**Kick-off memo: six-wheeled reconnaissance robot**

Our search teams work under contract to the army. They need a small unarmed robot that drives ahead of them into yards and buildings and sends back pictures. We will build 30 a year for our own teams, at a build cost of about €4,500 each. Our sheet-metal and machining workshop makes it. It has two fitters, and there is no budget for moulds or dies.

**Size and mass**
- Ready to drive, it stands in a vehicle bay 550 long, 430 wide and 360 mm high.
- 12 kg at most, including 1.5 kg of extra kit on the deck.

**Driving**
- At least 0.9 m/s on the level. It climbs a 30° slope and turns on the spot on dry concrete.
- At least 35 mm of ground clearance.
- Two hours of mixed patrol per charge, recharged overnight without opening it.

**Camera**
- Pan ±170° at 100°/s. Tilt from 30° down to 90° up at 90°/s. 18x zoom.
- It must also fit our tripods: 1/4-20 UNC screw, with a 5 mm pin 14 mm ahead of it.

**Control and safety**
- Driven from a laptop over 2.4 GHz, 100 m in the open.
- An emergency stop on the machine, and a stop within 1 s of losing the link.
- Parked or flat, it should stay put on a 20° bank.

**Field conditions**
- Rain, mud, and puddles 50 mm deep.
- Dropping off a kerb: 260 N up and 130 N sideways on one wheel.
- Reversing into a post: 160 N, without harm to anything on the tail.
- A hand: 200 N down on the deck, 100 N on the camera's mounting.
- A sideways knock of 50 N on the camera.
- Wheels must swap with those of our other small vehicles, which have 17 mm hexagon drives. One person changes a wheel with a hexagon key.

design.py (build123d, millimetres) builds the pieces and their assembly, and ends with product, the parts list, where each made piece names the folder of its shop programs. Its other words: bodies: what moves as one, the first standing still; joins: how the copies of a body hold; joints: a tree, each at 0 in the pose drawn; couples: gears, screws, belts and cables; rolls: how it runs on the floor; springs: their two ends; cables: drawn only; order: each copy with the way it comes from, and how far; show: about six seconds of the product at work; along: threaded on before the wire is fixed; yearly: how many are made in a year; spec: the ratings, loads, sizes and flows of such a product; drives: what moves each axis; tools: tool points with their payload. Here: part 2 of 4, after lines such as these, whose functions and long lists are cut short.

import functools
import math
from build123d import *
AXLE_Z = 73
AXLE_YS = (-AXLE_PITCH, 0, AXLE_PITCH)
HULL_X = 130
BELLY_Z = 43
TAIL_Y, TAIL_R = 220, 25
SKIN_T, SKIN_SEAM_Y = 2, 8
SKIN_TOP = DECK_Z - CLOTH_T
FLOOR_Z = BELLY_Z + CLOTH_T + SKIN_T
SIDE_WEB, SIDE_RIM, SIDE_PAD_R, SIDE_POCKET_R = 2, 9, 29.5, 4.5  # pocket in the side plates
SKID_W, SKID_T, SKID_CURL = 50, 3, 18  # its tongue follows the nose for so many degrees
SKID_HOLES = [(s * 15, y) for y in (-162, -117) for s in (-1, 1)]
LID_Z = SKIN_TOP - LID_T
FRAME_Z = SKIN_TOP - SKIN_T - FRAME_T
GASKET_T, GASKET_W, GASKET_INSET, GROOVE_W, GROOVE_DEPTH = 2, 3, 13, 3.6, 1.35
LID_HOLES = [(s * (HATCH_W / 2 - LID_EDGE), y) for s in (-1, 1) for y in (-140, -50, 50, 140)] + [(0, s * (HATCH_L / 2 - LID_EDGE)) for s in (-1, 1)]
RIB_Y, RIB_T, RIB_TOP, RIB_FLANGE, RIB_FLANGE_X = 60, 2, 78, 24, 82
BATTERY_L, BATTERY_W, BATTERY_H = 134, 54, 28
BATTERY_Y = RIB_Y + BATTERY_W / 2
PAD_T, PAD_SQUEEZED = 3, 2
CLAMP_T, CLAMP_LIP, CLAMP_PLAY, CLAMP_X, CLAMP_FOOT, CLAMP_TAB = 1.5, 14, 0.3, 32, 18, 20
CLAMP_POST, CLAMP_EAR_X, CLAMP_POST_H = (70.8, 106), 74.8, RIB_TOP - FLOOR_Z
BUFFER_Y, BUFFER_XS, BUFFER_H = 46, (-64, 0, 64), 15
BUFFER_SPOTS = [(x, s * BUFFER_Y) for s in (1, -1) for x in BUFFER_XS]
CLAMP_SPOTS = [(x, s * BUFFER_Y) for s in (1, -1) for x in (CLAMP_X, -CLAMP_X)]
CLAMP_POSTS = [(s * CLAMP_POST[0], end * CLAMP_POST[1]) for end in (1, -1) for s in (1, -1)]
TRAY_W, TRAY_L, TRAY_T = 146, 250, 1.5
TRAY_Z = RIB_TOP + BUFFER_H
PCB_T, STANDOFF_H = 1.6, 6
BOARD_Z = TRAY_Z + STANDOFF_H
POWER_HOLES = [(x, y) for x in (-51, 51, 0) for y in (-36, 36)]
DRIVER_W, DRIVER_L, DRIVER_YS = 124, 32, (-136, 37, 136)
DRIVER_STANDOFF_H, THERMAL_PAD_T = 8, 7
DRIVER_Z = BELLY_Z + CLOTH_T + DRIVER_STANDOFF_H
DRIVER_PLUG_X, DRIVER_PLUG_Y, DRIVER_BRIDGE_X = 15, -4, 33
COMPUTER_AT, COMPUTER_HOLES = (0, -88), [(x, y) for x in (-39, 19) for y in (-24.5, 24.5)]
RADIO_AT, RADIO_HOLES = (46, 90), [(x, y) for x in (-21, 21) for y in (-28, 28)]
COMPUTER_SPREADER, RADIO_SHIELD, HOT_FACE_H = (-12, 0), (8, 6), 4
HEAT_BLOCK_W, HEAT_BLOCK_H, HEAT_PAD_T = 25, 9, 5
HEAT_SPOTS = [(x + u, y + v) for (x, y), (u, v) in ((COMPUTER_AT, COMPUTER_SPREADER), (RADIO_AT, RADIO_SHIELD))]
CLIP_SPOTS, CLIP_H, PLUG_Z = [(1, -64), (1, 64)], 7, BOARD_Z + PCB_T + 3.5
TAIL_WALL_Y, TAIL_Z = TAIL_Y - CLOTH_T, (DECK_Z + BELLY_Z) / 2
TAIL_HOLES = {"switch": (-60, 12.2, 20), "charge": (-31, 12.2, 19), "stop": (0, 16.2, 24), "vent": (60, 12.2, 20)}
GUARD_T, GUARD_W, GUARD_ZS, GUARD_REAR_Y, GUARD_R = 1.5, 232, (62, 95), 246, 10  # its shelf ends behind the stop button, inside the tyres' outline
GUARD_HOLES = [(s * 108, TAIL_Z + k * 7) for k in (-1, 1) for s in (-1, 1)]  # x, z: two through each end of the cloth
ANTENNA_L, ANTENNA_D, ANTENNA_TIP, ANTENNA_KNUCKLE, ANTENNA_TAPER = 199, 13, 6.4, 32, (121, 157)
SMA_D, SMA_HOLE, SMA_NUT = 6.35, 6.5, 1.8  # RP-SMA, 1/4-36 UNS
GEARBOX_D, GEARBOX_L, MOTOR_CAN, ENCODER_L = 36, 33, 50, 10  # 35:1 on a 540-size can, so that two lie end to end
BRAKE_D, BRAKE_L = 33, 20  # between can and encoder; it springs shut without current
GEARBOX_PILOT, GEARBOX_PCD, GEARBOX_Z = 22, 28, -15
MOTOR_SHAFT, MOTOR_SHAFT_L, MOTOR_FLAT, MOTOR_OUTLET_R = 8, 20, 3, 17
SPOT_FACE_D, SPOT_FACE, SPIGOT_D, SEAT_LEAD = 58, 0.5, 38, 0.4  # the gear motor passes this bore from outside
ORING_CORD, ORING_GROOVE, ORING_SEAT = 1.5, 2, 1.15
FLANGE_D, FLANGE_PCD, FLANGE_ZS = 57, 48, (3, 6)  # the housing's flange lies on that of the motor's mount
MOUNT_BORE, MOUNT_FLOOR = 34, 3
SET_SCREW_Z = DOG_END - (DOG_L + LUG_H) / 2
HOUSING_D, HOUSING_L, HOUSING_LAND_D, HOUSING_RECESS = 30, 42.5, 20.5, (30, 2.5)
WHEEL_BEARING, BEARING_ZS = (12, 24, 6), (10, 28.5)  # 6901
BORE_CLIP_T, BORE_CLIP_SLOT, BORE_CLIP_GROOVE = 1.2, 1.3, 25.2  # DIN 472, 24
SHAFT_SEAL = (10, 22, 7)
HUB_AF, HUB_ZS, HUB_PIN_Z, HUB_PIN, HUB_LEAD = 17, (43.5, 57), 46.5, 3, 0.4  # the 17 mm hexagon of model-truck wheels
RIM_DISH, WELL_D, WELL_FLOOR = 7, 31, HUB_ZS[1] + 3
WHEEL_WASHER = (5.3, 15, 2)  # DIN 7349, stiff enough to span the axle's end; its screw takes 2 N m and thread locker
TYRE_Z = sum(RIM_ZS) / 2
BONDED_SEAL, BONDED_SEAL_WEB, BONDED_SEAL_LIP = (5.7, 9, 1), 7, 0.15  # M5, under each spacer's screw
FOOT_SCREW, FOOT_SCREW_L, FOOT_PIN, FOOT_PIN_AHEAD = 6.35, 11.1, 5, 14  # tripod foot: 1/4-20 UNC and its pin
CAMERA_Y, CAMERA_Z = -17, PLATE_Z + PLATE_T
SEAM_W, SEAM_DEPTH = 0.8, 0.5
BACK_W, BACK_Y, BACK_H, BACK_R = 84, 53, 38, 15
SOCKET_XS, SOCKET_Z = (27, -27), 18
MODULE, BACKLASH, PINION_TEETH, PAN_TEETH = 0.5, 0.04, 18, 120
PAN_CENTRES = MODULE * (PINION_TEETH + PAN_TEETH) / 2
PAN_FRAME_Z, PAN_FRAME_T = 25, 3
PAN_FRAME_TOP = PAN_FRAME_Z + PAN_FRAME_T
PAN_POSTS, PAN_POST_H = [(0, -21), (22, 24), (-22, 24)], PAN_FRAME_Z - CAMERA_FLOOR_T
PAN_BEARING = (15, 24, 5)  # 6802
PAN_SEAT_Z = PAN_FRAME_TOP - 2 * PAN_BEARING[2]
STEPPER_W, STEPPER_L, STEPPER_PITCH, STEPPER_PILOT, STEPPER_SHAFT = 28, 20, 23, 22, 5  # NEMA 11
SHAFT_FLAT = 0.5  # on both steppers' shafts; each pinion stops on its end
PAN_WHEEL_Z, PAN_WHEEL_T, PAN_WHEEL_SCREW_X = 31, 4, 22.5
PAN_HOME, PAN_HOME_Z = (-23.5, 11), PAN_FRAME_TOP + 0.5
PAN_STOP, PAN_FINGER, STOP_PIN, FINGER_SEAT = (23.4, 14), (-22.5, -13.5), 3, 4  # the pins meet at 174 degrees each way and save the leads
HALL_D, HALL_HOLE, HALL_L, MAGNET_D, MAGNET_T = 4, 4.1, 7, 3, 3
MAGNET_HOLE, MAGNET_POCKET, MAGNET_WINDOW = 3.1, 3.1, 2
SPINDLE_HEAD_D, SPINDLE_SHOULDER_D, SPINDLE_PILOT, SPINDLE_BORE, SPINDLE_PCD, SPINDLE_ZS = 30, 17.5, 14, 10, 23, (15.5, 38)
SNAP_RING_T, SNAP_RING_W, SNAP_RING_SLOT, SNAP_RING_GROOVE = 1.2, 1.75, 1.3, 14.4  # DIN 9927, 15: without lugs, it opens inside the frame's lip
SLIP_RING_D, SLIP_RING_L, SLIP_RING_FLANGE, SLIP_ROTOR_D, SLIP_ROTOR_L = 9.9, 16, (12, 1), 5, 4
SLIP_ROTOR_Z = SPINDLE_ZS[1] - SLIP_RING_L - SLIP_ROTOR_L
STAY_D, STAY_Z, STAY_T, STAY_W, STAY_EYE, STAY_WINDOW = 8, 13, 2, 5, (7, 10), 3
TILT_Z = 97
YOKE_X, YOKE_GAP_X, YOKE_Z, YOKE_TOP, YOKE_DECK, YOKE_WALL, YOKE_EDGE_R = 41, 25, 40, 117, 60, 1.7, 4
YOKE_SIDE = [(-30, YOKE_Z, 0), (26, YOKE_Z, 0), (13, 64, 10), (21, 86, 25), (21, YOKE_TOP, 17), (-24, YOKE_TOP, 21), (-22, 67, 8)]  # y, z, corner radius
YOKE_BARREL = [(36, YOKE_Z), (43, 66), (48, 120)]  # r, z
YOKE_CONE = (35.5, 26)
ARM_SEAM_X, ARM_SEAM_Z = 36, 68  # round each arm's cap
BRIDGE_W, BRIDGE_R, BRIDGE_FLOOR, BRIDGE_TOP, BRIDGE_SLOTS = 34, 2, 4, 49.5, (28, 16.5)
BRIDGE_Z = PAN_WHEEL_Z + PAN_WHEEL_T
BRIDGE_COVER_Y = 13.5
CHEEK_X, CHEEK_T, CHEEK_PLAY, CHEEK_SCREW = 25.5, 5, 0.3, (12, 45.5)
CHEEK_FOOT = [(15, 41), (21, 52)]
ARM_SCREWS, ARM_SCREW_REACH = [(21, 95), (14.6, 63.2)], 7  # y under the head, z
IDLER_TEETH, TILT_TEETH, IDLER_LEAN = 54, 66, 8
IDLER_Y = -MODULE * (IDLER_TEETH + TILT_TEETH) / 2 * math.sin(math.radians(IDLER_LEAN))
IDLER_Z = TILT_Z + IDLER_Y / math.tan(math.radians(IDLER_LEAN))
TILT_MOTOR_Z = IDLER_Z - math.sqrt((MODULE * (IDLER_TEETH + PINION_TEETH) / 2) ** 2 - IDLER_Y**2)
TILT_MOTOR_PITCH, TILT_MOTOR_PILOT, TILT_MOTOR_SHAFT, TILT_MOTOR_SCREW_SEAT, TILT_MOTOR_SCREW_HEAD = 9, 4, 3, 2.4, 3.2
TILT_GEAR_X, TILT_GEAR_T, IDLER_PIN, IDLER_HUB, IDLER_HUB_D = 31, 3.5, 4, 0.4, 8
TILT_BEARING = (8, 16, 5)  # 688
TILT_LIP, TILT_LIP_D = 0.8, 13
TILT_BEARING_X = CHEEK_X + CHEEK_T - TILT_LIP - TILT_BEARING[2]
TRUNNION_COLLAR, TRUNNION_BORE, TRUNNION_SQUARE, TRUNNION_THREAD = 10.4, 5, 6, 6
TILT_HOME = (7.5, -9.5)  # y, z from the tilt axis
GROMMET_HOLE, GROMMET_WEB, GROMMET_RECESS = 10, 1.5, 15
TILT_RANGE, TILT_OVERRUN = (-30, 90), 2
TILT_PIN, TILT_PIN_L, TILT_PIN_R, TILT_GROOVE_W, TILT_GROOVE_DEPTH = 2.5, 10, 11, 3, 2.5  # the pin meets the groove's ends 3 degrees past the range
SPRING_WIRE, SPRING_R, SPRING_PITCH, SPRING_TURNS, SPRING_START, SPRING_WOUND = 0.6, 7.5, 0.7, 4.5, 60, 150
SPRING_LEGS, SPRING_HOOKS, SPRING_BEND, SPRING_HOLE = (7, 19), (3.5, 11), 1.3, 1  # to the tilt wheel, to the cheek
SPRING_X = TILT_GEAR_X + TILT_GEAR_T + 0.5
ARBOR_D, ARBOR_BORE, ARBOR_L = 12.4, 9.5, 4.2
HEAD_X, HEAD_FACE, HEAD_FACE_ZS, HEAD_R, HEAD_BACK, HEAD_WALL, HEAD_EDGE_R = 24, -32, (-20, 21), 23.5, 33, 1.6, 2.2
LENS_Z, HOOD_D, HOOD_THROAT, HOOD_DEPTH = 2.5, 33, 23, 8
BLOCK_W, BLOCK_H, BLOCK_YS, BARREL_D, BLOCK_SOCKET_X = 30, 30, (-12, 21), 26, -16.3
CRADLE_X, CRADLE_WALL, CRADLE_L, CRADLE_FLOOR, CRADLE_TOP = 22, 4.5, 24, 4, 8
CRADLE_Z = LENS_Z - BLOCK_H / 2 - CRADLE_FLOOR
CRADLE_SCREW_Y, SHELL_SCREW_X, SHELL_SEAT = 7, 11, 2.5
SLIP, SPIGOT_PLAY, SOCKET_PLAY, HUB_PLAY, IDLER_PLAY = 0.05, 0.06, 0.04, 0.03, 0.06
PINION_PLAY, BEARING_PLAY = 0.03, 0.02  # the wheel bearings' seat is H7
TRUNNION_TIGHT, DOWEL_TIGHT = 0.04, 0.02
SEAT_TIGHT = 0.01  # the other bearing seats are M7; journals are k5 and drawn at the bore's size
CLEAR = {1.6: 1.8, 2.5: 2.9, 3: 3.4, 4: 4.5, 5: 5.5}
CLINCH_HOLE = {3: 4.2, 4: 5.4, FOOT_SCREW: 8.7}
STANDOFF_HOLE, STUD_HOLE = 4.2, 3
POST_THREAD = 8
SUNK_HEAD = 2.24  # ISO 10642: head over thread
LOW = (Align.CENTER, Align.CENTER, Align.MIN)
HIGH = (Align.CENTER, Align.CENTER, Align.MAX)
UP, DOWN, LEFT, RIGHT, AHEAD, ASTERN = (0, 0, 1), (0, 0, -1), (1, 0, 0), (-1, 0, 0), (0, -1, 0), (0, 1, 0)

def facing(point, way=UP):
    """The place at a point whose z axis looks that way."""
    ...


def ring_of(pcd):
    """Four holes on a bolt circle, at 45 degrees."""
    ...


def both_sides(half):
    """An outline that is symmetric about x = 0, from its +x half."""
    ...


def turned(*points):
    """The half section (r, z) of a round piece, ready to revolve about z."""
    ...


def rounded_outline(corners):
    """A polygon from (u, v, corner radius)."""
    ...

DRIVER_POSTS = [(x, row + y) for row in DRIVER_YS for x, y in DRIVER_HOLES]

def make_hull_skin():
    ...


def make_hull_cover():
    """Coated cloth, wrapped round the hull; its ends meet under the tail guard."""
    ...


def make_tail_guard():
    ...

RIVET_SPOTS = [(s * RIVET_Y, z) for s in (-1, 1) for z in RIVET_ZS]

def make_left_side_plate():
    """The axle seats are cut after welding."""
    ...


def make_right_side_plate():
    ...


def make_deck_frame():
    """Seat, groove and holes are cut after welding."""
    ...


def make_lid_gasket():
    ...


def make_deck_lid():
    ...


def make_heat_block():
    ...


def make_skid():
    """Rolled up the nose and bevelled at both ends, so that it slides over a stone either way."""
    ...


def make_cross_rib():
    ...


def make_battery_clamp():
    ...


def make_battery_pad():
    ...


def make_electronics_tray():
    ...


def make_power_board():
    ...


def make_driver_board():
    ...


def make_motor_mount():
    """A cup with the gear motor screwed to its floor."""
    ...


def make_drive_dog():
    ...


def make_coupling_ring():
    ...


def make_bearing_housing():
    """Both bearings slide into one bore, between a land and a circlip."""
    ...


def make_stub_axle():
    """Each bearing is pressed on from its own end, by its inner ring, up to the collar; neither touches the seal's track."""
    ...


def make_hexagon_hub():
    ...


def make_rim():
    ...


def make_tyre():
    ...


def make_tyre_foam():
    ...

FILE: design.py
def make_pan_spindle():
    journal, groove, bore, head, pilot, lead = PAN_BEARING[0] / 2, SNAP_RING_GROOVE / 2, SPINDLE_BORE / 2, (SPINDLE_HEAD_D - SLIP) / 2, (SPINDLE_PILOT - SLIP) / 2, 0.3
    low, high = SPINDLE_ZS
    with BuildPart() as spindle:
        revolve(turned(
            (bore, low), (journal - lead, low), (journal, low + lead), (journal, PAN_SEAT_Z - SNAP_RING_SLOT), (groove, PAN_SEAT_Z - SNAP_RING_SLOT), (groove, PAN_SEAT_Z),
            (journal, PAN_SEAT_Z), (journal, PAN_FRAME_TOP), (SPINDLE_SHOULDER_D / 2, PAN_FRAME_TOP), (SPINDLE_SHOULDER_D / 2, PAN_WHEEL_Z),
            (head - lead, PAN_WHEEL_Z), (head, PAN_WHEEL_Z + lead), (head, BRIDGE_Z), (pilot, BRIDGE_Z), (pilot, high - lead), (pilot - lead, high), (bore, high)), axis=Axis.Z)
        with Locations(*[(x, y, BRIDGE_Z) for x, y in ring_of(SPINDLE_PCD)]):
            Hole(3 / 2)  # M3
    return spindle.part


def make_slip_ring_stay():
    """It is glued to the slip ring's rotor and floats round the front post, so that the leads carry no torque."""
    post = PAN_POSTS[0]
    with BuildPart() as stay:
        with BuildSketch(Plane.XY.offset(STAY_Z)):
            Rectangle(STAY_W, -post[1], align=(Align.CENTER, Align.MAX))
            with Locations(post):
                Circle(STAY_EYE[1] / 2)
                Circle(STAY_EYE[0] / 2, mode=Mode.SUBTRACT)
        extrude(amount=STAY_T)
        top = SLIP_ROTOR_Z + SLIP_ROTOR_L - 0.5
        with Locations((0, 0, top)):
            Cylinder(STAY_D / 2, top - STAY_Z, align=HIGH)
            CounterBoreHole(SLIP_ROTOR_D / 2 - 0.5, SLIP_ROTOR_D / 2 + 0.1, top - SLIP_ROTOR_Z)
        with Locations((STAY_D / 2, 0, STAY_Z)):
            Box(STAY_D, STAY_WINDOW, STAY_WINDOW, align=LOW, mode=Mode.SUBTRACT)
    return stay.part


def gear_outline(teeth):
    """Involute teeth of 20 degrees, the first on +x."""
    pitch = MODULE * teeth / 2
    base, tip, root = pitch * math.cos(math.radians(20)), pitch + MODULE, pitch - 1.25 * MODULE
    involute = lambda r: math.sqrt((r / base) ** 2 - 1) - math.acos(base / r)
    half = lambda r: (math.pi * MODULE / 2 - BACKLASH) / (2 * pitch) + involute(pitch) - involute(max(r, base))
    spot = lambda r, angle: (r * math.cos(angle), r * math.sin(angle))
    foot, step, edges = max(root, base), 2 * math.pi / teeth, []
    for a in (k * step for k in range(teeth)):
        for s in (-1, 1):
            edges.append(Edge.make_three_point_arc(*[spot(r, a + s * half(r)) for r in (foot, (foot + tip) / 2, tip)]))
            if root < base:
                edges.append(Edge.make_line(*[spot(r, a + s * half(r)) for r in (root, base)]))
        edges.append(Edge.make_three_point_arc(*[spot(tip, a + s * half(tip)) for s in (-1, 0, 1)]))
        edges.append(Edge.make_three_point_arc(spot(root, a + half(root)), spot(root, a + step / 2), spot(root, a + step - half(root))))
    return Face(Wire(edges))


def mesh_turn(turn, teeth, next_teeth, direction):
    """How far the next gear is turned to mesh with one that is turned so; direction points from this one to the next."""
    return direction + 180 + 180 / next_teeth + (direction - turn) * teeth / next_teeth


def pinion_bore(shaft):
    """A slip fit with the shaft's flat."""
    radius = (shaft + PINION_PLAY) / 2
    with BuildSketch() as bore:
        Circle(radius)
        with Locations((radius - SHAFT_FLAT, 0)):
            Rectangle(shaft, shaft, align=(Align.MIN, Align.CENTER), mode=Mode.SUBTRACT)
    return bore.sketch


def pinion(shaft, width):
    with BuildPart() as gear:
        extrude(gear_outline(PINION_TEETH), amount=width, dir=UP)
        extrude(pinion_bore(shaft), amount=width, dir=UP, mode=Mode.SUBTRACT)
    return gear.part


def make_pan_pinion():
    return pinion(STEPPER_SHAFT, PAN_WHEEL_T)


def make_pan_wheel():
    with BuildPart() as wheel:
        extrude(gear_outline(PAN_TEETH), amount=PAN_WHEEL_T, dir=UP)
        Hole(SPINDLE_HEAD_D / 2)
        with Locations((PAN_WHEEL_SCREW_X, 0), (-PAN_WHEEL_SCREW_X, 0)):
            Hole(CLEAR[2.5] / 2)
        with Locations(PAN_FINGER):
            Hole((STOP_PIN + 0.1) / 2)
        with Locations((*PAN_HOME, PAN_WHEEL_T - MAGNET_POCKET)):  # the bridge shuts the magnet in
            CounterSinkHole(MAGNET_WINDOW / 2, MAGNET_HOLE / 2, counter_sink_angle=118)
    return wheel.part


# Yoke


def make_yoke_bridge():
    floor_top = BRIDGE_Z + BRIDGE_FLOOR
    with BuildPart() as bridge:
        with BuildSketch(Plane.XY.offset(BRIDGE_Z)):
            RectangleRounded(2 * CHEEK_X, BRIDGE_W, BRIDGE_R)
        extrude(amount=BRIDGE_TOP - BRIDGE_Z)
        with Locations((0, 0, floor_top)):
            Box(BRIDGE_SLOTS[0], BRIDGE_W, BRIDGE_TOP, align=LOW, mode=Mode.SUBTRACT)
            Box(2 * CHEEK_X, BRIDGE_SLOTS[1], BRIDGE_TOP, align=LOW, mode=Mode.SUBTRACT)
            Hole(SPINDLE_PILOT / 2)
            with Locations(*ring_of(SPINDLE_PCD)):
                Hole(CLEAR[3] / 2)
            with Locations((PAN_WHEEL_SCREW_X, 0), (-PAN_WHEEL_SCREW_X, 0), (0, BRIDGE_COVER_Y), (0, -BRIDGE_COVER_Y)):
                Hole(2.5 / 2)  # M2.5
        with Locations(*[facing((0, s * CHEEK_SCREW[0], CHEEK_SCREW[1]), LEFT) for s in (-1, 1)]):
            Hole(3 / 2)  # M3
        with Locations(facing((*PAN_FINGER, BRIDGE_Z), DOWN)):
            Hole((STOP_PIN - DOWEL_TIGHT) / 2, FINGER_SEAT)
    return bridge.part


def yoke_side(inset):
    """An arm from the side (y, z), so far inside its surface; the foot stays open."""
    with BuildSketch() as side:
        add(rounded_outline(YOKE_SIDE))
        if inset:
            offset(amount=-inset, kind=Kind.INTERSECTION)
            foot = side.edges().sort_by(Axis.Y)[0].bounding_box()
            with Locations((foot.center().X, foot.center().Y)):
                Rectangle(foot.size.X, inset, align=(Align.CENTER, Align.MAX))
    return side.sketch


def cheek_outline():
    with BuildSketch() as outline:
        add(yoke_side(YOKE_WALL + CHEEK_PLAY))
        Polygon(*both_sides([*CHEEK_FOOT, (40, YOKE_TOP)]), align=None, mode=Mode.INTERSECT)
    return outline.sketch


ARM_SCREW_X = CHEEK_X + CHEEK_T / 2


def cheek(side):
    """What both cheeks share: outline, bearing seat and the screws to bridge and cover."""
    with BuildPart() as plate:
        extrude(Plane.YZ.offset(side * CHEEK_X) * cheek_outline(), amount=CHEEK_T, dir=(side, 0, 0))
        with Locations(facing((side * CHEEK_X, 0, TILT_Z), (-side, 0, 0))):
            CounterBoreHole(TILT_LIP_D / 2, (TILT_BEARING[1] - SEAT_TIGHT) / 2, CHEEK_T - TILT_LIP)
        with Locations(*[facing((side * (CHEEK_X + CHEEK_T), s * CHEEK_SCREW[0], CHEEK_SCREW[1]), (side, 0, 0)) for s in (-1, 1)]):
            CounterSinkHole(CLEAR[3] / 2, SUNK_HEAD * 3 / 2, counter_sink_angle=90)
        with Locations(*[facing((side * ARM_SCREW_X, y, z), ASTERN) for y, z in ARM_SCREWS]):
            Hole(2.5 / 2, ARM_SCREW_REACH)  # M2.5
    return plate.part


def tilt_groove():
    """The way of the head's stop pin (y, z)."""
    low, high = TILT_RANGE
    with BuildSketch() as groove:
        SlotArc(CenterArc((0, TILT_Z), TILT_PIN_R, -90 - high - TILT_OVERRUN, high - low + 2 * TILT_OVERRUN), TILT_GROOVE_W)
    return groove.sketch


def spring_hook(angle, leg):
    """Where a leg ends (y, z from the tilt axis) that leaves the coil at this angle."""
    return tuple(Vector(SPRING_R, leg).rotate(Axis.Z, angle))[:2]


WHEEL_HOOK, CHEEK_HOOK = spring_hook(SPRING_START, -SPRING_LEGS[0]), spring_hook(SPRING_START + 360 * SPRING_TURNS, SPRING_LEGS[1])


def make_drive_cheek():
    with BuildPart() as plate:
        add(cheek(1))
        extrude(Plane.YZ.offset(CHEEK_X) * tilt_groove(), amount=TILT_GROOVE_DEPTH, dir=LEFT, mode=Mode.SUBTRACT)
        with Locations(Plane.YZ.offset(CHEEK_X + CHEEK_T)):
            with Locations((0, TILT_MOTOR_Z)):
                Hole((TILT_MOTOR_PILOT + 0.1) / 2)
                with Locations((TILT_MOTOR_PITCH / 2, 0), (-TILT_MOTOR_PITCH / 2, 0)):
                    CounterBoreHole(CLEAR[1.6] / 2, TILT_MOTOR_SCREW_HEAD / 2, CHEEK_T - TILT_MOTOR_SCREW_SEAT)
            with Locations((IDLER_Y, IDLER_Z)):
                Hole(3 / 2)  # M3
            with Locations((CHEEK_HOOK[0], TILT_Z + CHEEK_HOOK[1])):
                Hole(SPRING_HOLE / 2)
    return plate.part


def make_cable_cheek():
    with BuildPart() as plate:
        add(cheek(-1))
        with Locations(facing((-CHEEK_X - CHEEK_T, 0, TILT_MOTOR_Z), RIGHT)):
            CounterBoreHole(GROMMET_HOLE / 2, GROMMET_RECESS / 2, CHEEK_T - GROMMET_WEB)
        with Locations(facing((-CHEEK_X, TILT_HOME[0], TILT_Z + TILT_HOME[1]), LEFT)):
            Hole(HALL_HOLE / 2)
    return plate.part


@functools.cache
def yoke_body(wall):
    """Both arms and the cone between them, so far inside their surface."""
    barrel = [(r - wall, z) for r, z in YOKE_BARREL]
    with BuildPart() as body:
        extrude(Plane.YZ * yoke_side(wall), amount=YOKE_X - wall, both=True)
        rim = [e for f in body.faces().filter_by(Axis.X) for e in f.edges() if e.center().Z > YOKE_Z + 2]
        fillet(rim, YOKE_EDGE_R - wall)
        with BuildSketch(Plane.XZ):
            with BuildLine():
                ThreePointArc(*barrel)
                Polyline(barrel[2], (0, barrel[2][1]), (0, YOKE_Z), barrel[0])
            make_face()
        revolve(axis=Axis.Z, mode=Mode.INTERSECT)
        with Locations((0, 0, YOKE_Z)):
            Cone(YOKE_CONE[0] - 1.3 * wall, YOKE_CONE[1] - 1.3 * wall, YOKE_DECK - YOKE_Z, align=LOW)
    return body.part


def make_bridge_cover():
    spots, floor_top = [(0, BRIDGE_COVER_Y), (0, -BRIDGE_COVER_Y)], BRIDGE_Z + BRIDGE_FLOOR
    with BuildPart() as room:
        add(yoke_body(YOKE_WALL))
        split(bisect_by=Plane.XY.offset(YOKE_DECK - YOKE_WALL), keep=Keep.BOTTOM)
    with BuildPart() as cover:
        add(yoke_body(0))
        Box(2 * (YOKE_GAP_X - 0.2), 100, YOKE_DECK, align=LOW, mode=Mode.INTERSECT)
        add(room.part, mode=Mode.SUBTRACT)
        with Locations(*[(x, y, floor_top) for x, y in spots]):
            Cylinder(4, YOKE_DECK - floor_top - 1, align=LOW)
        with Locations(*[(x, y, YOKE_DECK) for x, y in spots]):
            CounterBoreHole(CLEAR[2.5] / 2, 5.4 / 2, YOKE_DECK - floor_top - SHELL_SEAT)
    return cover.part


@functools.cache
def make_left_arm_cover():
    with BuildPart() as cover:
        add(yoke_body(0))
        add(yoke_body(YOKE_WALL), mode=Mode.SUBTRACT)
        split(bisect_by=Plane.YZ.offset(YOKE_GAP_X), keep=Keep.TOP)
        with BuildSketch(Plane.YZ.offset(ARM_SEAM_X)):
            with Locations((0, ARM_SEAM_Z)):
                Rectangle(YOKE_TOP, YOKE_TOP, align=(Align.CENTER, Align.MIN))
            add(yoke_side(SEAM_DEPTH), mode=Mode.SUBTRACT)
        extrude(amount=SEAM_W, mode=Mode.SUBTRACT)
        with Locations(*[facing((ARM_SCREW_X, y, z), ASTERN) for y, z in ARM_SCREWS]):  # pads that bear on the cheek
            Cylinder(CHEEK_T / 2, 3, align=HIGH)
            Cylinder(CLEAR[2.5] / 2, 3, align=HIGH, mode=Mode.SUBTRACT)
        extrude(Plane.YZ * cheek_outline(), amount=CHEEK_X + CHEEK_T, dir=LEFT, mode=Mode.SUBTRACT)
    return cover.part


def make_right_arm_cover():
    with BuildPart() as cover:
        add(mirror(make_left_arm_cover(), Plane.YZ, mode=Mode.PRIVATE))
    return cover.part


# Tilt drive and head


def make_tilt_pinion():
    return pinion(TILT_MOTOR_SHAFT, TILT_GEAR_T)


def make_tilt_idler():
    with BuildPart() as idler:
        extrude(gear_outline(IDLER_TEETH), amount=TILT_GEAR_T, dir=UP)
        Cylinder(IDLER_HUB_D / 2, IDLER_HUB, align=HIGH)
        Hole((IDLER_PIN + IDLER_PLAY) / 2)
    return idler.part


def make_tilt_wheel():
    """The spring's arbor lies toward -z, and points outward."""
    with BuildPart() as wheel:
        extrude(gear_outline(TILT_TEETH), amount=TILT_GEAR_T, dir=UP)
        Cylinder(ARBOR_D / 2, ARBOR_L, align=HIGH)
        Cylinder(ARBOR_BORE / 2, ARBOR_L, align=HIGH, mode=Mode.SUBTRACT)
        Box(TRUNNION_SQUARE, TRUNNION_SQUARE, TILT_GEAR_T, align=LOW, mode=Mode.SUBTRACT)
        with Locations((WHEEL_HOOK[0], -WHEEL_HOOK[1])):
            Hole(SPRING_HOLE / 2)
    return wheel.part


def make_tilt_spring():
    with BuildPart() as spring:
        with BuildLine() as wire:
            coil = Helix(SPRING_PITCH, SPRING_PITCH * SPRING_TURNS, SPRING_R, mode=Mode.PRIVATE).rotate(Axis.Z, SPRING_START)
            add(coil)
            for end, leg, hook in zip((0, 1), (-SPRING_LEGS[0], SPRING_LEGS[1]), SPRING_HOOKS):
                knee = coil @ end + leg * (coil % end)
                FilletPolyline(coil @ end, knee, knee - Vector(0, 0, hook), radius=SPRING_BEND)
        path = wire.wire()
        with BuildSketch(Plane(path @ 0, z_dir=path % 0)):
            Circle(SPRING_WIRE / 2)
        sweep(path=path)
    return spring.part


def trunnion_section(end):
    """From the plug in the cradle over the collar to the journal's end (r, distance from the head's middle)."""
    start, journal, plug, lead = CRADLE_X - CRADLE_WALL, TILT_BEARING[0] / 2, (TILT_BEARING[0] + TRUNNION_TIGHT) / 2, 0.3
    return turned(
        (0, start), (plug - lead, start), (plug, start + lead), (plug, CRADLE_X), (TRUNNION_COLLAR / 2, CRADLE_X), (TRUNNION_COLLAR / 2, TILT_BEARING_X),
        (journal, TILT_BEARING_X), (journal, end - lead), (journal - lead, end), (0, end))


DRIVE_TRUNNION_END = TILT_GEAR_X + TILT_GEAR_T - 0.2
CABLE_TRUNNION_END = CHEEK_X + CHEEK_T


def trunnion_square():
    with BuildSketch() as square:
        Rectangle(TRUNNION_SQUARE - SLIP, TRUNNION_SQUARE - SLIP)
    return square.sketch


def make_drive_trunnion():
    with BuildPart() as trunnion:
        revolve(trunnion_section(DRIVE_TRUNNION_END), axis=Axis.Z)
        with BuildSketch(Plane.XY.offset(TILT_GEAR_X)):
            Circle(TRUNNION_COLLAR)
            add(trunnion_square(), mode=Mode.SUBTRACT)
        extrude(amount=TILT_GEAR_T, mode=Mode.SUBTRACT)
        with Locations((0, 0, DRIVE_TRUNNION_END)):
            Hole(3 / 2, TRUNNION_THREAD)  # M3
    return trunnion.part


def make_cable_trunnion():
    with BuildPart() as trunnion:
        revolve(trunnion_section(CABLE_TRUNNION_END), axis=Axis.Z)
        with Locations((0, 0, CABLE_TRUNNION_END)):
            Hole(TRUNNION_BORE / 2)
    return trunnion.part


SHELL_SCREWS = [(x, y) for y in (-CRADLE_SCREW_Y, CRADLE_SCREW_Y) for x in (-SHELL_SCREW_X, SHELL_SCREW_X)]
BLOCK_SCREWS = [(0, -CRADLE_SCREW_Y), (0, CRADLE_SCREW_Y)]


def make_head_cradle():
    with BuildPart() as cradle:
        with Locations((0, 0, CRADLE_Z)):
            Box(2 * CRADLE_X, CRADLE_L, CRADLE_TOP - CRADLE_Z, align=LOW)
        with Locations((0, 0, CRADLE_Z + CRADLE_FLOOR)):
            Box(2 * (CRADLE_X - CRADLE_WALL), CRADLE_L, BLOCK_H, align=LOW, mode=Mode.SUBTRACT)
            with Locations(*SHELL_SCREWS):
                Hole(2.5 / 2)  # M2.5
            with Locations(*BLOCK_SCREWS):
                Hole(CLEAR[2.5] / 2)
        with Locations(Plane.YZ):
            Hole(TILT_BEARING[0] / 2)
        with Locations(facing((-CRADLE_X, *TILT_HOME), RIGHT)):
            Hole(MAGNET_HOLE / 2, CRADLE_WALL)
        with Locations(facing((CRADLE_X, 0, -TILT_PIN_R), LEFT)):
            Hole((TILT_PIN - DOWEL_TIGHT) / 2, CRADLE_WALL)
    return cradle.part


@functools.cache
def head_body(wall):
    """The head, so far inside its surface."""
    with BuildPart() as body:
        with BuildSketch(Plane.YZ):
            with BuildLine():
                low, high = (HEAD_FACE, HEAD_FACE_ZS[0]), (HEAD_FACE, HEAD_FACE_ZS[1])
                back = CenterArc((HEAD_BACK - HEAD_R, 0), HEAD_R, -86, 172)
                TangentArc(back @ 1, high, tangent=back % 1)
                TangentArc(back @ 0, low, tangent=-(back % 0))
                Line(low, high)
            make_face()
            if wall:
                offset(amount=-wall, kind=Kind.INTERSECTION)
        extrude(amount=HEAD_X - wall, both=True)
        if not wall:
            fillet([e for f in body.faces().filter_by(Axis.X) for e in f.edges()], HEAD_EDGE_R)
    return body.part


def head_shell(side):
    """The half of the head ahead of (-1) or behind (1) the tilt axis, with its two bosses."""
    spots = [(x, y) for x, y in SHELL_SCREWS if y * side > 0]
    with BuildPart() as shell:
        add(head_body(0))
        add(head_body(HEAD_WALL), mode=Mode.SUBTRACT)
        split(bisect_by=Plane((0, side * 0.05, 0), z_dir=(0, side, 0)), keep=Keep.TOP)
        with Locations(*[(x, y, CRADLE_Z) for x, y in spots]):
            Cylinder(4, HEAD_R + CRADLE_Z - 0.5, align=HIGH)
        with Locations(*[facing((x, y, -HEAD_R - 2), DOWN) for x, y in spots]):
            CounterBoreHole(CLEAR[2.5] / 2, 5.4 / 2, HEAD_R + 2 + CRADLE_Z - SHELL_SEAT, HEAD_R)
        with Locations(Plane.YZ):
            Hole(TRUNNION_COLLAR / 2 + 0.4)
        with Locations(facing((HEAD_X, 0, -TILT_PIN_R), LEFT)):
            Hole(TILT_PIN / 2 + 0.4, 2 * HEAD_WALL)
    return shell.part


def make_head_front():
    hood = facing((0, HEAD_FACE, LENS_Z), ASTERN)
    with BuildPart() as shell:
        add(head_shell(-1))
        with Locations(hood * Pos(0, 0, 1)):
            Cone(HOOD_D / 2 + 1, HOOD_THROAT / 2 + HEAD_WALL, HOOD_DEPTH - 1, align=LOW)
        with Locations(hood):
            Cone(HOOD_D / 2, HOOD_THROAT / 2, HOOD_DEPTH, align=LOW, mode=Mode.SUBTRACT)
    return shell.part


def make_head_back():
    with BuildPart() as shell:
        add(head_shell(1))
        with BuildSketch(Plane.YZ):  # a tongue under the seam
            Polygon((-3, 20.8), (5, 20.8), (5, 23), (0.5, 23), (0.5, 22), (-3, 22), align=None)
        extrude(amount=14, both=True)
    return shell.part


# Bought units


def make_gearbox():
    with BuildPart() as box:
        Cylinder(GEARBOX_D / 2, GEARBOX_L, align=HIGH)
        chamfer(box.edges().filter_by(GeomType.CIRCLE), 0.4)
        for z in (-8, 2 - GEARBOX_L):  # joints of front cover, ring gear and motor flange
            revolve(turned((GEARBOX_D / 2 - 0.4, z), (GEARBOX_D, z), (GEARBOX_D, z + 0.5), (GEARBOX_D / 2 - 0.4, z + 0.5)), axis=Axis.Z, mode=Mode.SUBTRACT)
        Cylinder(GEARBOX_PILOT / 2, 2.5, align=LOW)
        with Locations(*ring_of(GEARBOX_PCD)):
            Cylinder(3 / 2, 7, align=HIGH, mode=Mode.SUBTRACT)
        Cylinder(MOTOR_SHAFT / 2 + 0.1, 14, mode=Mode.SUBTRACT)
    return box.part


def make_wheel_motor():
    end = -GEARBOX_L - MOTOR_CAN
    with BuildPart() as motor:
        with Locations((0, 0, -GEARBOX_L)):
            Cylinder(GEARBOX_D / 2 - 0.1, MOTOR_CAN, align=HIGH)
        fillet(motor.edges().group_by(Axis.Z)[0], 1)
        with Locations((0, 0, end)):
            Cylinder(BRAKE_D / 2, BRAKE_L, align=HIGH)
        with Locations((0, 0, end - BRAKE_L)):
            Cylinder(16, ENCODER_L, align=HIGH)  # encoder under its cap
        with Locations(facing((MOTOR_OUTLET_R, 0, end - BRAKE_L - ENCODER_L / 2), LEFT)):
            Cylinder(3, 3, align=HIGH)  # the lead's outlet
    return motor.part


def make_gearbox_shaft():
    with BuildPart() as shaft:
        with Locations((0, 0, MOTOR_SHAFT_L)):
            Cylinder(MOTOR_SHAFT / 2, MOTOR_SHAFT_L + 7, align=HIGH)
        chamfer(shaft.edges().group_by(Axis.Z)[-1], 0.4)
        with Locations((MOTOR_FLAT + MOTOR_SHAFT / 2, 0, MOTOR_SHAFT_L)):
            Box(MOTOR_SHAFT, MOTOR_SHAFT, 15, align=HIGH, mode=Mode.SUBTRACT)
    return shaft.part


def make_pan_stepper():
    with BuildPart() as motor:
        Box(STEPPER_W, STEPPER_W, STEPPER_L, align=HIGH)
        chamfer(motor.edges().filter_by(Axis.Z), 2)
        with BuildSketch(Plane.XY.offset(-5)):  # the stator between its end caps
            Rectangle(STEPPER_W + 1, STEPPER_W + 1)
            RectangleRounded(STEPPER_W - 0.6, STEPPER_W - 0.6, 6, mode=Mode.SUBTRACT)
        extrude(amount=10 - STEPPER_L, mode=Mode.SUBTRACT)
        Cylinder(STEPPER_PILOT / 2, 2, align=LOW)
        Cylinder(STEPPER_SHAFT / 2 + 0.1, 10, mode=Mode.SUBTRACT)
        with GridLocations(STEPPER_PITCH, STEPPER_PITCH, 2, 2):
            Cylinder(2.5 / 2, 3, align=HIGH, mode=Mode.SUBTRACT)
    return motor.part


def make_tilt_stepper():
    with BuildPart() as motor:
        Box(12, 10, 9, align=HIGH)  # gearbox
        with Locations((0, 0, -9)):
            Cylinder(15 / 2, 11, align=HIGH)
        Cylinder(TILT_MOTOR_PILOT / 2, 0.8, align=LOW)
        Cylinder(TILT_MOTOR_SHAFT / 2 + 0.05, 9, mode=Mode.SUBTRACT)
        with Locations((TILT_MOTOR_PITCH / 2, 0), (-TILT_MOTOR_PITCH / 2, 0)):
            Cylinder(1.6 / 2, 2.1, align=HIGH, mode=Mode.SUBTRACT)
    return motor.part


def make_stepper_shaft(d, length, flat):
    with BuildPart() as shaft:
        with Locations((0, 0, length)):
            Cylinder(d / 2, length + 4.4, align=HIGH)
        chamfer(shaft.edges().group_by(Axis.Z)[-1], 0.2)
        with Locations((d - SHAFT_FLAT, 0, length)):
            Box(d, d, flat, align=HIGH, mode=Mode.SUBTRACT)
    return shaft.part


def make_slip_ring_body():
    with BuildPart() as body:
        Cylinder(SLIP_RING_FLANGE[0] / 2, SLIP_RING_FLANGE[1], align=LOW)
        Cylinder(SLIP_RING_D / 2, SLIP_RING_L, align=HIGH)
        with Locations((0, 0, -SLIP_RING_L)):
            Cylinder(SLIP_ROTOR_D / 2 + 0.05, SLIP_ROTOR_L, align=LOW, mode=Mode.SUBTRACT)
    return body.part


def make_slip_ring_rotor():
    with BuildPart() as rotor:
        Cylinder(SLIP_ROTOR_D / 2, 2 * SLIP_ROTOR_L - 0.1, align=LOW)
    return rotor.part


BARREL_Y = HEAD_FACE + HOOD_DEPTH + 0.3


def make_zoom_block():
    with BuildPart() as block:
        with Locations((0, sum(BLOCK_YS) / 2, LENS_Z)):
            Box(BLOCK_W, BLOCK_YS[1] - BLOCK_YS[0], BLOCK_H)
        chamfer(block.edges().filter_by(Axis.Y), 1.5)
        with Locations((0, BLOCK_YS[1] + 3, 1)):
            Box(BLOCK_W + 7, 6, 20)  # sensor and encoder boards
        with Locations(facing((0, BARREL_Y, LENS_Z), ASTERN)):
            Cylinder(BARREL_D / 2, BLOCK_YS[0] - BARREL_Y, align=LOW)
            Cylinder(10, 3, align=LOW, mode=Mode.SUBTRACT)
        with Locations(facing((BLOCK_SOCKET_X, BLOCK_YS[1], 0), ASTERN)):
            Box(2.4, 8, 3, align=LOW, mode=Mode.SUBTRACT)  # socket, in the open behind the cradle's wall
        with Locations(*[(x, y, LENS_Z - BLOCK_H / 2) for x, y in BLOCK_SCREWS]):
            Cylinder(2.5 / 2, 5, align=LOW, mode=Mode.SUBTRACT)
    return block.part


def make_front_lens():
    with BuildPart() as lens:
        with BuildSketch(Plane.XZ):
            with BuildLine():
                Polyline((0, 0), (0, -3), (10, -3), (10, -2))
                TangentArc((0, 0), (10, -2), tangent=(1, 0))
            make_face()
        revolve(axis=Axis.Z)
    return lens.part


def make_battery():
    with BuildPart() as battery:
        Box(BATTERY_L, BATTERY_W, BATTERY_H, align=LOW)
        fillet(battery.edges().filter_by(Axis.X), 5)
    return battery.part


def make_computer():
    with BuildPart() as computer:
        with BuildSketch():
            RectangleRounded(85, 56, 3)
        extrude(amount=PCB_T)
        with Locations(*COMPUTER_HOLES):
            Hole(2.7 / 2)
        for x, y, *size in [(33, 17, 21, 16, 13.5), (35, -1, 17, 13, 7), (35, -18, 17, 13, 7), (-10, 24.5, 50, 5, 8.5), (-12, -24, 12, 8, 4)]:  # network, USB, header, display
            with Locations((x, y, PCB_T)):
                Box(*size, align=LOW)
        with Locations((*COMPUTER_SPREADER, PCB_T)):
            Box(26, 26, HOT_FACE_H, align=LOW)
    return computer.part


def make_radio():
    with BuildPart() as radio:
        with BuildSketch():
            RectangleRounded(50, 64, 2)
        extrude(amount=PCB_T)
        with Locations(*RADIO_HOLES):
            Hole(2.7 / 2)
        for x, y, *size in [(*RADIO_SHIELD, 26, 34, HOT_FACE_H), (-17, 12, 16, 14, 11), (12, -24, 10, 14, 11), (-2, -27, 8, 8, 6)]:  # shield, two network sockets, supply
            with Locations((x, y, PCB_T)):
                Box(*size, align=LOW)
    return radio.part


def make_antenna():
    r, (taper, whip) = ANTENNA_D / 2, ANTENNA_TAPER
    seams = [point for z in (ANTENNA_KNUCKLE - 4, ANTENNA_KNUCKLE + 4) for point in ((r, z - 0.5), (r - 0.5, z), (r, z + 0.5))]
    with BuildPart() as antenna:
        revolve(turned((0, 0), (r - 0.5, 0), (r, 0.5), *seams, (r, taper), (ANTENNA_TIP / 2 + 0.5, whip), (ANTENNA_TIP / 2, ANTENNA_L), (0, ANTENNA_L)), axis=Axis.Z)
        fillet(antenna.edges().group_by(Axis.Z)[-1], 2)
        Cylinder(SMA_D / 2, 7, align=LOW, mode=Mode.SUBTRACT)
        with Locations(*[facing((s * r, 0, ANTENNA_KNUCKLE), (s, 0, 0)) for s in (-1, 1)]):
            Cylinder(2, 1, align=HIGH, mode=Mode.SUBTRACT)  # the knuckle's rivet
    return antenna.part


def hexagon(across, z0, z1):
    with BuildPart() as prism:
        with BuildSketch(Plane.XY.offset(z0)):
            RegularPolygon(across / 2, 6, major_radius=False)
        extrude(amount=z1 - z0)
    return prism.part


def make_nut(d, across, height):
    with BuildPart() as nut:
        add(hexagon(across, 0, height))
        Hole(d / 2)
    return nut.part


def make_antenna_socket():
    """z = 0 lies on the inside of the skin."""
    with BuildPart() as socket:
        Cylinder(SMA_D / 2, 10, align=LOW)
        add(hexagon(8, -2, 0))
        with Locations((0, 0, -2)):
            Box(6, 6, 8, align=HIGH)
    return socket.part


def make_main_switch():
    """z = 0 lies on the outside of the tail wall, here and for the stop button."""
    with BuildPart() as switch:
        revolve(turned((0, -18), (5, -18), (5, -12), (6, -12), (6, 0), (7, 0), (7, 1), (6.3, 1.8), (4.6, 1.8), (4.6, 1.5), (0, 1.5)), axis=Axis.Z)
    return switch.part


def make_stop_button():
    with BuildPart() as button:
        revolve(turned((0, -20), (7.5, -20), (7.5, -10), (8, -10), (8, 0), (10, 0), (10, 4), (6.5, 4), (6.5, 10), (14.5, 10), (14.5, 20.5), (0, 20.5)), axis=Axis.Z)
        fillet(button.edges().group_by(Axis.Z)[-1], 5)
    return button.part


def make_charge_socket():
    """z = 0 lies on the inside of the tail wall."""
    with BuildPart() as socket:
        revolve(turned((0, -10), (6, -10), (6, -2), (7.5, -2), (7.5, 0), (6, 0), (6, 9.5), (4.8, 9.5), (4.8, 1), (0, 1)), axis=Axis.Z)
        with Locations((2.7, 0, 1), (-2.7, 0, 1)):
            Cylinder(0.5, 6, align=LOW)
    return socket.part


def make_vent():
    with BuildPart() as vent:
        add(hexagon(16, 0, 3))
        revolve(turned((3, -8), (6, -8), (6, 3), (7.5, 3), (7.5, 6), (6, 7), (0, 7), (0, 2), (3, 2)), axis=Axis.Z)
    return vent.part


def make_gland():
    with BuildPart() as gland:
        add(hexagon(15, 0, 3.5))
        revolve(turned((0, -8), (6, -8), (6, 5.5), (8.3, 5.5), (8.3, 16), (7.9, 18), (6, 22), (0, 22)), axis=Axis.Z)
        Hole(6.5 / 2)
    return gland.part


def make_camera_socket():
    """z = 0 lies on the outside of the shell."""
    with BuildPart() as socket:
        with Locations((0, 0, -9)):
            Cylinder(8 / 2, 17, align=LOW)
        add(hexagon(10, 0, 2))
    return socket.part


def make_camera_plug():
    with BuildPart() as plug:
        revolve(turned((4, 2.5), (5.2, 2.5), (5.2, 10), (4.6, 10), (4.6, 16), (3, 22), (0, 22), (0, 8), (4, 8)), axis=Axis.Z)
    return plug.part


def make_hall_switch():
    with BuildPart() as switch:
        Cylinder(HALL_D / 2, HALL_L, align=HIGH)
    return switch.part


def make_shaft_seal():
    r, outside, width = SHAFT_SEAL[0] / 2, SHAFT_SEAL[1] / 2, SHAFT_SEAL[2]
    with BuildPart() as seal:
        revolve(turned(
            (outside - 0.4, 0), (outside, 0.7), (outside, 6.3), (outside - 0.4, width), (outside - 1.6, width), (outside - 1.6, 2), (r + 2.1, 2), (r + 2.1, 4),
            (r + 2.8, 4.6), (r + 2.4, 6.6), (r + 1.6, 6.6), (r, 5), (r + 1.4, 2), (r, 0.7), (r, 0.3), (r + 1.5, 0)), axis=Axis.Z)
    return seal.part


def make_buffer():
    with BuildPart() as buffer:
        Cylinder(15 / 2, BUFFER_H, align=LOW)
        Cylinder(4 / 2, 10, align=HIGH)
        with Locations((0, 0, BUFFER_H)):
            Hole(4 / 2, 4)
    return buffer.part


def make_grommet():
    with BuildPart() as grommet:
        with Locations((0, 0, 1), (0, 0, -GROMMET_WEB - 1)):
            Cylinder(14 / 2, 2)
        fillet(grommet.edges(), 0.8)
        Cylinder(GROMMET_HOLE / 2, GROMMET_WEB, align=HIGH)
        Hole(7 / 2)
    return grommet.part


def make_cable_clip():
    with BuildPart() as clip:
        Box(12, 12, 1.2, align=LOW)
        Box(6, 3, CLIP_H, align=LOW)
        with Locations(facing((0, 0, CLIP_H), LEFT)):
            Cylinder(3.7, 6)
            Cylinder(2.6, 6, mode=Mode.SUBTRACT)
        with Locations((0, 0, CLIP_H)):
            Box(6, 3, 4, align=LOW, mode=Mode.SUBTRACT)
    return clip.part


def make_gap_pad(width, length, thickness):
    with BuildPart() as pad:
        Box(width, length, thickness, align=HIGH)
    return pad.part


def make_bonded_seal_lip():
    bore, web, t, lip = BONDED_SEAL[0] / 2, BONDED_SEAL_WEB / 2, BONDED_SEAL[2], BONDED_SEAL_LIP
    with BuildPart() as seal:
        revolve(turned((bore, 0.3 * t), (bore + 0.15, -lip), (bore + 0.35, -lip), (web, 0), (web, t), (bore + 0.35, t + lip), (bore + 0.15, t + lip), (bore, 0.7 * t)), axis=Axis.Z)
    return seal.part

# Standard parts

SCREW_HEADS = {  # diameter, height, key
    "ISO4762": {1.6: (3, 1.6, 1.5), 3: (5.5, 3, 2.5), 4: (7, 4, 3), 5: (8.5, 5, 4)},
    "ISO7380": {2.5: (4.7, 1.4, 1.5), 3: (5.7, 1.65, 2), 4: (7.6, 2.2, 2.5), 5: (9.5, 2.75, 3)},
    "ISO10642": {2.5: (5.6, 1.55, 1.5), 3: (6.72, 1.86, 2)},
    "ISO4026": {4: (4, 0, 2)},
}


@functools.cache
def make_screw(kind, d, length):
    across, high, key = SCREW_HEADS[kind][d]
    r, head, tip = d / 2, across / 2, 0.12 * d
    outline, top = {
        "ISO4762": ([(r, 0), (head, 0), (head, 0.9 * high), (head - 0.1 * high, high)], high),
        "ISO7380": ([(r, 0), (head, 0), (head, 0.15 * high), (0.8 * head, 0.65 * high), (0.45 * head, high)], high),
        "ISO10642": ([(r, -high), (head, 0)], 0),
        "ISO4026": ([(r, 0)], 0),
    }[kind]
    with BuildPart() as screw:
        revolve(turned((0, -length), (r - tip, -length), (r, tip - length), *outline, (0, top)), axis=Axis.Z)
        add(hexagon(key, top - 0.4 * d, top), mode=Mode.SUBTRACT)
    return screw.part


@functools.cache
def make_ring(bore, outside, height):
    """A washer, a bearing's ring or a standoff."""
    with BuildPart() as ring:
        Cylinder(outside / 2, height, align=LOW)
        Hole(bore / 2)
    return ring.part


def make_inner_ring(bore, outside, width):
    return make_ring(bore, bore + 0.32 * (outside - bore), width)


def make_outer_ring(bore, outside, width):
    return make_ring(bore + 0.36 * (outside - bore), outside, width)


def make_clinch_nut(d, across, height):
    with BuildPart() as nut:
        Cylinder(across / 2, height, align=LOW)
        Cylinder(CLINCH_HOLE[d] / 2, 0.9, align=HIGH)
        Hole(d / 2)
    return nut.part


def make_blind_nut():
    """Closed at its end, so that no water follows the screw."""
    with BuildPart() as nut:
        revolve(turned(
            (1.5, -0.97), (CLINCH_HOLE[3] / 2, -0.97), (CLINCH_HOLE[3] / 2, 0), (3.2, 0), (3.2, 3.2), (1.92, 3.2), (1.92, 8.6), (0, 8.6), (0, 6), (1.5, 6)), axis=Axis.Z)
    return nut.part


def make_blind_standoff():
    with BuildPart() as standoff:
        Cylinder(STANDOFF_HOLE / 2, DRIVER_STANDOFF_H, align=LOW)  # without the head that sinks into the sheet
        with Locations((0, 0, DRIVER_STANDOFF_H)):
            Hole(3 / 2, 4)
    return standoff.part


def make_stud():
    with BuildPart() as stud:
        Cylinder(STUD_HOLE / 2, 6, align=LOW)  # without the head that sinks into the sheet
        chamfer(stud.edges().group_by(Axis.Z)[-1], 0.36)
    return stud.part


def make_post(length):
    with BuildPart() as post:
        add(hexagon(5.5, 0, length))
        with Locations((0, 0, 0), (0, 0, length - POST_THREAD)):
            Cylinder(3 / 2, POST_THREAD, align=LOW, mode=Mode.SUBTRACT)
    return post.part


def make_insert():
    with BuildPart() as insert:
        Cylinder(4 / 2, 5, align=HIGH)
        Hole(3 / 2)
    return insert.part


def make_bore_circlip():
    outer, gap = BORE_CLIP_GROOVE / 2, 5.2
    with BuildPart() as clip:
        with BuildSketch():
            Circle(outer)
            with Locations((0, -0.5)):
                Circle(outer - 2.1, mode=Mode.SUBTRACT)
            with PolarLocations(outer - 2.4, 2, -117, 54, endpoint=True):  # lugs, with holes for the pliers
                Circle(2)
                Circle(1, mode=Mode.SUBTRACT)
            Rectangle(gap, 2 * outer, align=(Align.CENTER, Align.MAX), mode=Mode.SUBTRACT)
        extrude(amount=BORE_CLIP_T)
    return clip.part


def make_snap_ring():
    with BuildPart() as ring:
        add(make_ring(SNAP_RING_GROOVE, SNAP_RING_GROOVE + 2 * SNAP_RING_W, SNAP_RING_T))
        with Locations((0, -SNAP_RING_GROOVE / 2)):
            Box(2.5, SNAP_RING_GROOVE, SNAP_RING_T, align=LOW, mode=Mode.SUBTRACT)
    return ring.part


def make_o_ring(bore):
    with BuildPart() as ring:
        Torus((bore + ORING_CORD) / 2, ORING_CORD / 2)
    return ring.part


def make_pin(d, length, lead):
    """A dowel or a disc magnet."""
    with BuildPart() as pin:
        Cylinder(d / 2, length, align=LOW)
        chamfer(pin.edges().filter_by(GeomType.CIRCLE), lead)
    return pin.part


def make_spring_pin():
    with BuildPart() as pin:
        Cylinder(HUB_PIN / 2, 16)
        Hole(HUB_PIN / 2 - 0.6)
        with Locations((0, -HUB_PIN / 2)):
            Box(0.36, HUB_PIN, 16, mode=Mode.SUBTRACT)
    return pin.part


def make_blind_rivet():
    grip = SIDE_WEB + RIB_T
    with BuildPart() as rivet:
        revolve(turned((0, 1.7), (2.4, 1.5), (4.2, 0.6), (4.2, 0), (2, 0), (2, -grip), (2.9, -grip - 1), (2.2, -grip - 4), (0, -grip - 4)), axis=Axis.Z)
    return rivet.part


def make_shoulder_screw():
    with BuildPart() as screw:
        revolve(turned((0, -4.5), (1.5, -4.5), (1.5, 0), (IDLER_PIN / 2, 0), (IDLER_PIN / 2, 4.1), (3.5, 4.1), (3.5, 7), (0, 7)), axis=Axis.Z)
        add(hexagon(2, 5, 7), mode=Mode.SUBTRACT)
    return screw.part


def make_camera_screw():
    with BuildPart() as screw:
        revolve(turned((0, -FOOT_SCREW_L), (FOOT_SCREW / 2, -FOOT_SCREW_L), (FOOT_SCREW / 2, 0), (5, 0), (5, 15), (4.3, 16), (0, 16)), axis=Axis.Z)
        add(hexagon(4, 12, 16), mode=Mode.SUBTRACT)
    return screw.part


# Where the copies stand

WHEELS = [(f"{row} {hand} wheel", side, y) for row, y in zip(("front", "middle", "rear"), AXLE_YS) for hand, side in (("left", 1), ("right", -1))]
AXLES = [Location(Plane((side * HULL_X, y, AXLE_Z), x_dir=UP, z_dir=(side, 0, 0))) for _, side, y in WHEELS]
TO_DRIVER = [1 if driver > axle else -1 for driver, axle in zip(DRIVER_YS, AXLE_YS) for _ in range(2)]
MOTORS = [axle * Pos(0, 0, GEARBOX_Z) * Rot(0, 0, -90 * side * way) for axle, (_, side, _), way in zip(AXLES, WHEELS, TO_DRIVER)]
TYRES = [Pos(side * (HULL_X + TYRE_Z), y, AXLE_Z) * Rot(0, 90, 0) for _, side, y in WHEELS]
ENDS = [Rot(0, 0, 0), Rot(0, 0, 180)]  # behind and ahead of the middle axle
BATTERY_Z = FLOOR_Z + PAD_SQUEEZED
TAIL_INSIDE = {name: facing((x, TAIL_WALL_Y - SKIN_T, TAIL_Z), ASTERN) for name, (x, _, _) in TAIL_HOLES.items()}
TAIL_OUTSIDE = {name: place * Pos(0, 0, SKIN_T) for name, place in TAIL_INSIDE.items()}
CAMERA = Pos(0, CAMERA_Y, CAMERA_Z)
HEAD = CAMERA * Pos(0, 0, TILT_Z)
SOCKETS = [CAMERA * facing((x, BACK_Y, SOCKET_Z), ASTERN) for x in SOCKET_XS]
PAN_MOTOR = CAMERA * Pos(0, PAN_CENTRES, PAN_FRAME_Z)
PAN_BEARINGS = [CAMERA * Pos(0, 0, PAN_SEAT_Z + k * PAN_BEARING[2]) for k in range(2)]
TILT_MOTOR = CAMERA * facing((CHEEK_X, 0, TILT_MOTOR_Z), LEFT)
TILT_SPRING = HEAD * facing((SPRING_X, 0, 0), LEFT)
TILT_BEARINGS = [HEAD * facing((s * TILT_BEARING_X, 0, 0), (s, 0, 0)) for s in (1, -1)]
IDLER = CAMERA * facing((CHEEK_X + CHEEK_T, IDLER_Y, IDLER_Z), LEFT)
IDLER_TURN = mesh_turn(0, TILT_TEETH, IDLER_TEETH, -90 - IDLER_LEAN)
TILT_PINION_TURN = mesh_turn(IDLER_TURN, IDLER_TEETH, PINION_TEETH, math.degrees(math.atan2(TILT_MOTOR_Z - IDLER_Z, -IDLER_Y)))
TILT_SHAFT = TILT_MOTOR * Rot(0, 0, TILT_PINION_TURN)
BRIDGE_FLOOR_TOP = BRIDGE_Z + BRIDGE_FLOOR


def at(places, piece):
    return [place * piece for place in places]


def spots(points, z, way=UP, within=Pos()):
    """Places at these (x, y), at one height."""
    return [within * facing((x, y, z), way) for x, y in points]


def on_axles(*places):
    """These places of one wheel drive, on each of the six."""
    return [axle * place for axle in AXLES for place in places]


if __name__ == "__main__":
    assembly = Compound(children=[
        make_hull_skin(),  # Hull skin-1
        make_left_side_plate(),  # Left side plate-1
        make_right_side_plate(),  # Right side plate-1
        Pos(0, 0, FRAME_Z) * make_deck_frame(),  # Deck frame-1
        *at(spots(LID_HOLES, FRAME_Z, DOWN), make_blind_nut()),  # Lid nut
        *at(ENDS, make_cross_rib()),  # Cross rib
        *at([facing((s * HULL_X, y, z), (s, 0, 0)) for s in (1, -1) for y, z in RIVET_SPOTS], make_blind_rivet()),  # Rivet
        Pos(0, 0, LID_Z - GROOVE_DEPTH) * make_lid_gasket(),  # Lid gasket-1
        Pos(0, 0, LID_Z) * make_deck_lid(),  # Deck lid-1
        *at(spots(LID_HOLES, SKIN_TOP), make_screw("ISO10642", 3, 8)),  # Lid screw
        make_hull_cover(),  # Hull cover-1
        make_skid(),  # Skid-1
        *at(spots(SKID_HOLES, FLOOR_Z), make_blind_nut()),  # Skid nut
        *at(spots(SKID_HOLES, BELLY_Z - SKID_T, DOWN), make_screw("ISO10642", 3, 8)),  # Skid screw
        make_tail_guard(),  # Tail guard-1
        *at([facing((x, TAIL_WALL_Y - SKIN_T, z), AHEAD) for x, z in GUARD_HOLES], make_blind_nut()),  # Guard nut
        *at([facing((x, TAIL_Y + GUARD_T, z), ASTERN) for x, z in GUARD_HOLES], make_screw("ISO7380", 3, 8)),  # Guard screw
        *at(spots(HEAT_SPOTS, LID_Z), make_heat_block()),  # Heat block
        *at(spots(HEAT_SPOTS, LID_Z - HEAT_BLOCK_H), make_gap_pad(HEAT_BLOCK_W, HEAT_BLOCK_W, HEAT_PAD_T)),  # Heat pad

        *at(MOTORS, make_gearbox()),  # Wheel gearbox
        *at(MOTORS, make_wheel_motor()),  # Wheel motor
        *at(on_axles(Pos(0, 0, GEARBOX_Z)), make_gearbox_shaft()),  # Gearbox shaft
        *at(AXLES, make_motor_mount()),  # Motor mount
        *at(on_axles(*spots(ring_of(GEARBOX_PCD), GEARBOX_Z + MOUNT_FLOOR)), make_screw("ISO4762", 3, 8)),  # Gearbox screw
        *at(on_axles(Pos(0, 0, -SPOT_FACE - ORING_SEAT / 2)), make_o_ring(SPIGOT_D)),  # O-ring
        *at(AXLES, make_drive_dog()),  # Drive dog
        *at(on_axles(facing((MOTOR_FLAT + 4, 0, SET_SCREW_Z), LEFT)), make_screw("ISO4026", 4, 4)),  # Axle set screw
        *at(AXLES, make_coupling_ring()),  # Coupling ring
        *at(on_axles(Pos(0, 0, FLANGE_ZS[0] - ORING_SEAT / 2)), make_o_ring(MOUNT_BORE)),  # Housing O-ring
        *at(AXLES, make_bearing_housing()),  # Bearing housing
        *at(on_axles(*spots(ring_of(FLANGE_PCD), FLANGE_ZS[1])), make_screw("ISO4762", 4, 12)),  # Housing screw
        *at(on_axles(*[Pos(0, 0, z) for z in BEARING_ZS]), make_outer_ring(*WHEEL_BEARING)),  # Wheel bearing outer ring
        *at(on_axles(*[Pos(0, 0, z) for z in BEARING_ZS]), make_inner_ring(*WHEEL_BEARING)),  # Wheel bearing inner ring
        *at(AXLES, make_stub_axle()),  # Stub axle
        *at(on_axles(Pos(0, 0, BEARING_ZS[0] - BORE_CLIP_SLOT)), make_bore_circlip()),  # Axle circlip
        *at(on_axles(facing((0, 0, HOUSING_L), DOWN)), make_shaft_seal()),  # Shaft seal
        *at(on_axles(Pos(0, 0, HUB_ZS[0]) * Rot(0, 0, 90)), make_hexagon_hub()),  # Hexagon hub
        *at(on_axles(facing((0, 0, HUB_PIN_Z), LEFT)), make_spring_pin()),  # Hub pin
        *at(AXLES, make_rim()),  # Rim
        *at(TYRES, make_tyre()),  # Tyre
        *at(TYRES, make_tyre_foam()),  # Tyre foam
        *at(on_axles(Pos(0, 0, WELL_FLOOR)), make_ring(*WHEEL_WASHER)),  # Wheel washer
        *at(on_axles(Pos(0, 0, WELL_FLOOR + WHEEL_WASHER[2])), make_screw("ISO7380", 5, 8)),  # Wheel screw

        *at(spots(DRIVER_POSTS, DRIVER_Z - DRIVER_STANDOFF_H), make_blind_standoff()),  # Driver standoff
        *at([Pos(0, y, DRIVER_Z) for y in DRIVER_YS], make_driver_board()),  # Driver board
        *at([Pos(s * DRIVER_BRIDGE_X, y + DRIVER_PLUG_Y, DRIVER_Z) for y in DRIVER_YS for s in (1, -1)], make_gap_pad(12, 18, THERMAL_PAD_T)),  # Thermal pad
        *at(spots(DRIVER_POSTS, DRIVER_Z + PCB_T), make_screw("ISO7380", 3, 5)),  # Driver screw
        *at([end * Pos(0, BATTERY_Y, BATTERY_Z) for end in ENDS], make_battery()),  # Battery
        *at([end * Pos(0, BATTERY_Y, z) for z in (FLOOR_Z, RIB_TOP - PAD_T) for end in ENDS], make_battery_pad()),  # Battery pad
        *at([end * Pos(0, 0, RIB_TOP) for end in ENDS], make_battery_clamp()),  # Battery clamp
        *at(spots(CLAMP_SPOTS, RIB_TOP - RIB_T, DOWN), make_clinch_nut(3, 6.3, 1.5)),  # Clamp nut
        *at(spots(CLAMP_POSTS, FLOOR_Z - SKIN_T), make_stud()),  # Clamp stud
        *at(spots(CLAMP_POSTS, FLOOR_Z), make_post(CLAMP_POST_H)),  # Clamp post
        *at(spots(CLAMP_SPOTS + CLAMP_POSTS, RIB_TOP + CLAMP_T), make_screw("ISO7380", 3, 6)),  # Clamp screw
        *at(spots(BUFFER_SPOTS, RIB_TOP - RIB_T, DOWN), make_clinch_nut(4, 7.9, 2)),  # Buffer nut
        *at(spots(BUFFER_SPOTS, RIB_TOP), make_buffer()),  # Buffer
        Pos(0, 0, TRAY_Z) * make_electronics_tray(),  # Electronics tray-1
        *at(spots(BUFFER_SPOTS, TRAY_Z + TRAY_T), make_screw("ISO7380", 4, 5)),  # Tray screw
        *at(spots(POWER_HOLES, TRAY_Z), make_ring(3, STANDOFF_HOLE, STANDOFF_H)),  # Power board standoff
        Pos(0, 0, BOARD_Z) * make_power_board(),  # Power board-1
        *at(spots(POWER_HOLES, BOARD_Z + PCB_T), make_screw("ISO7380", 3, 6)),  # Power board screw
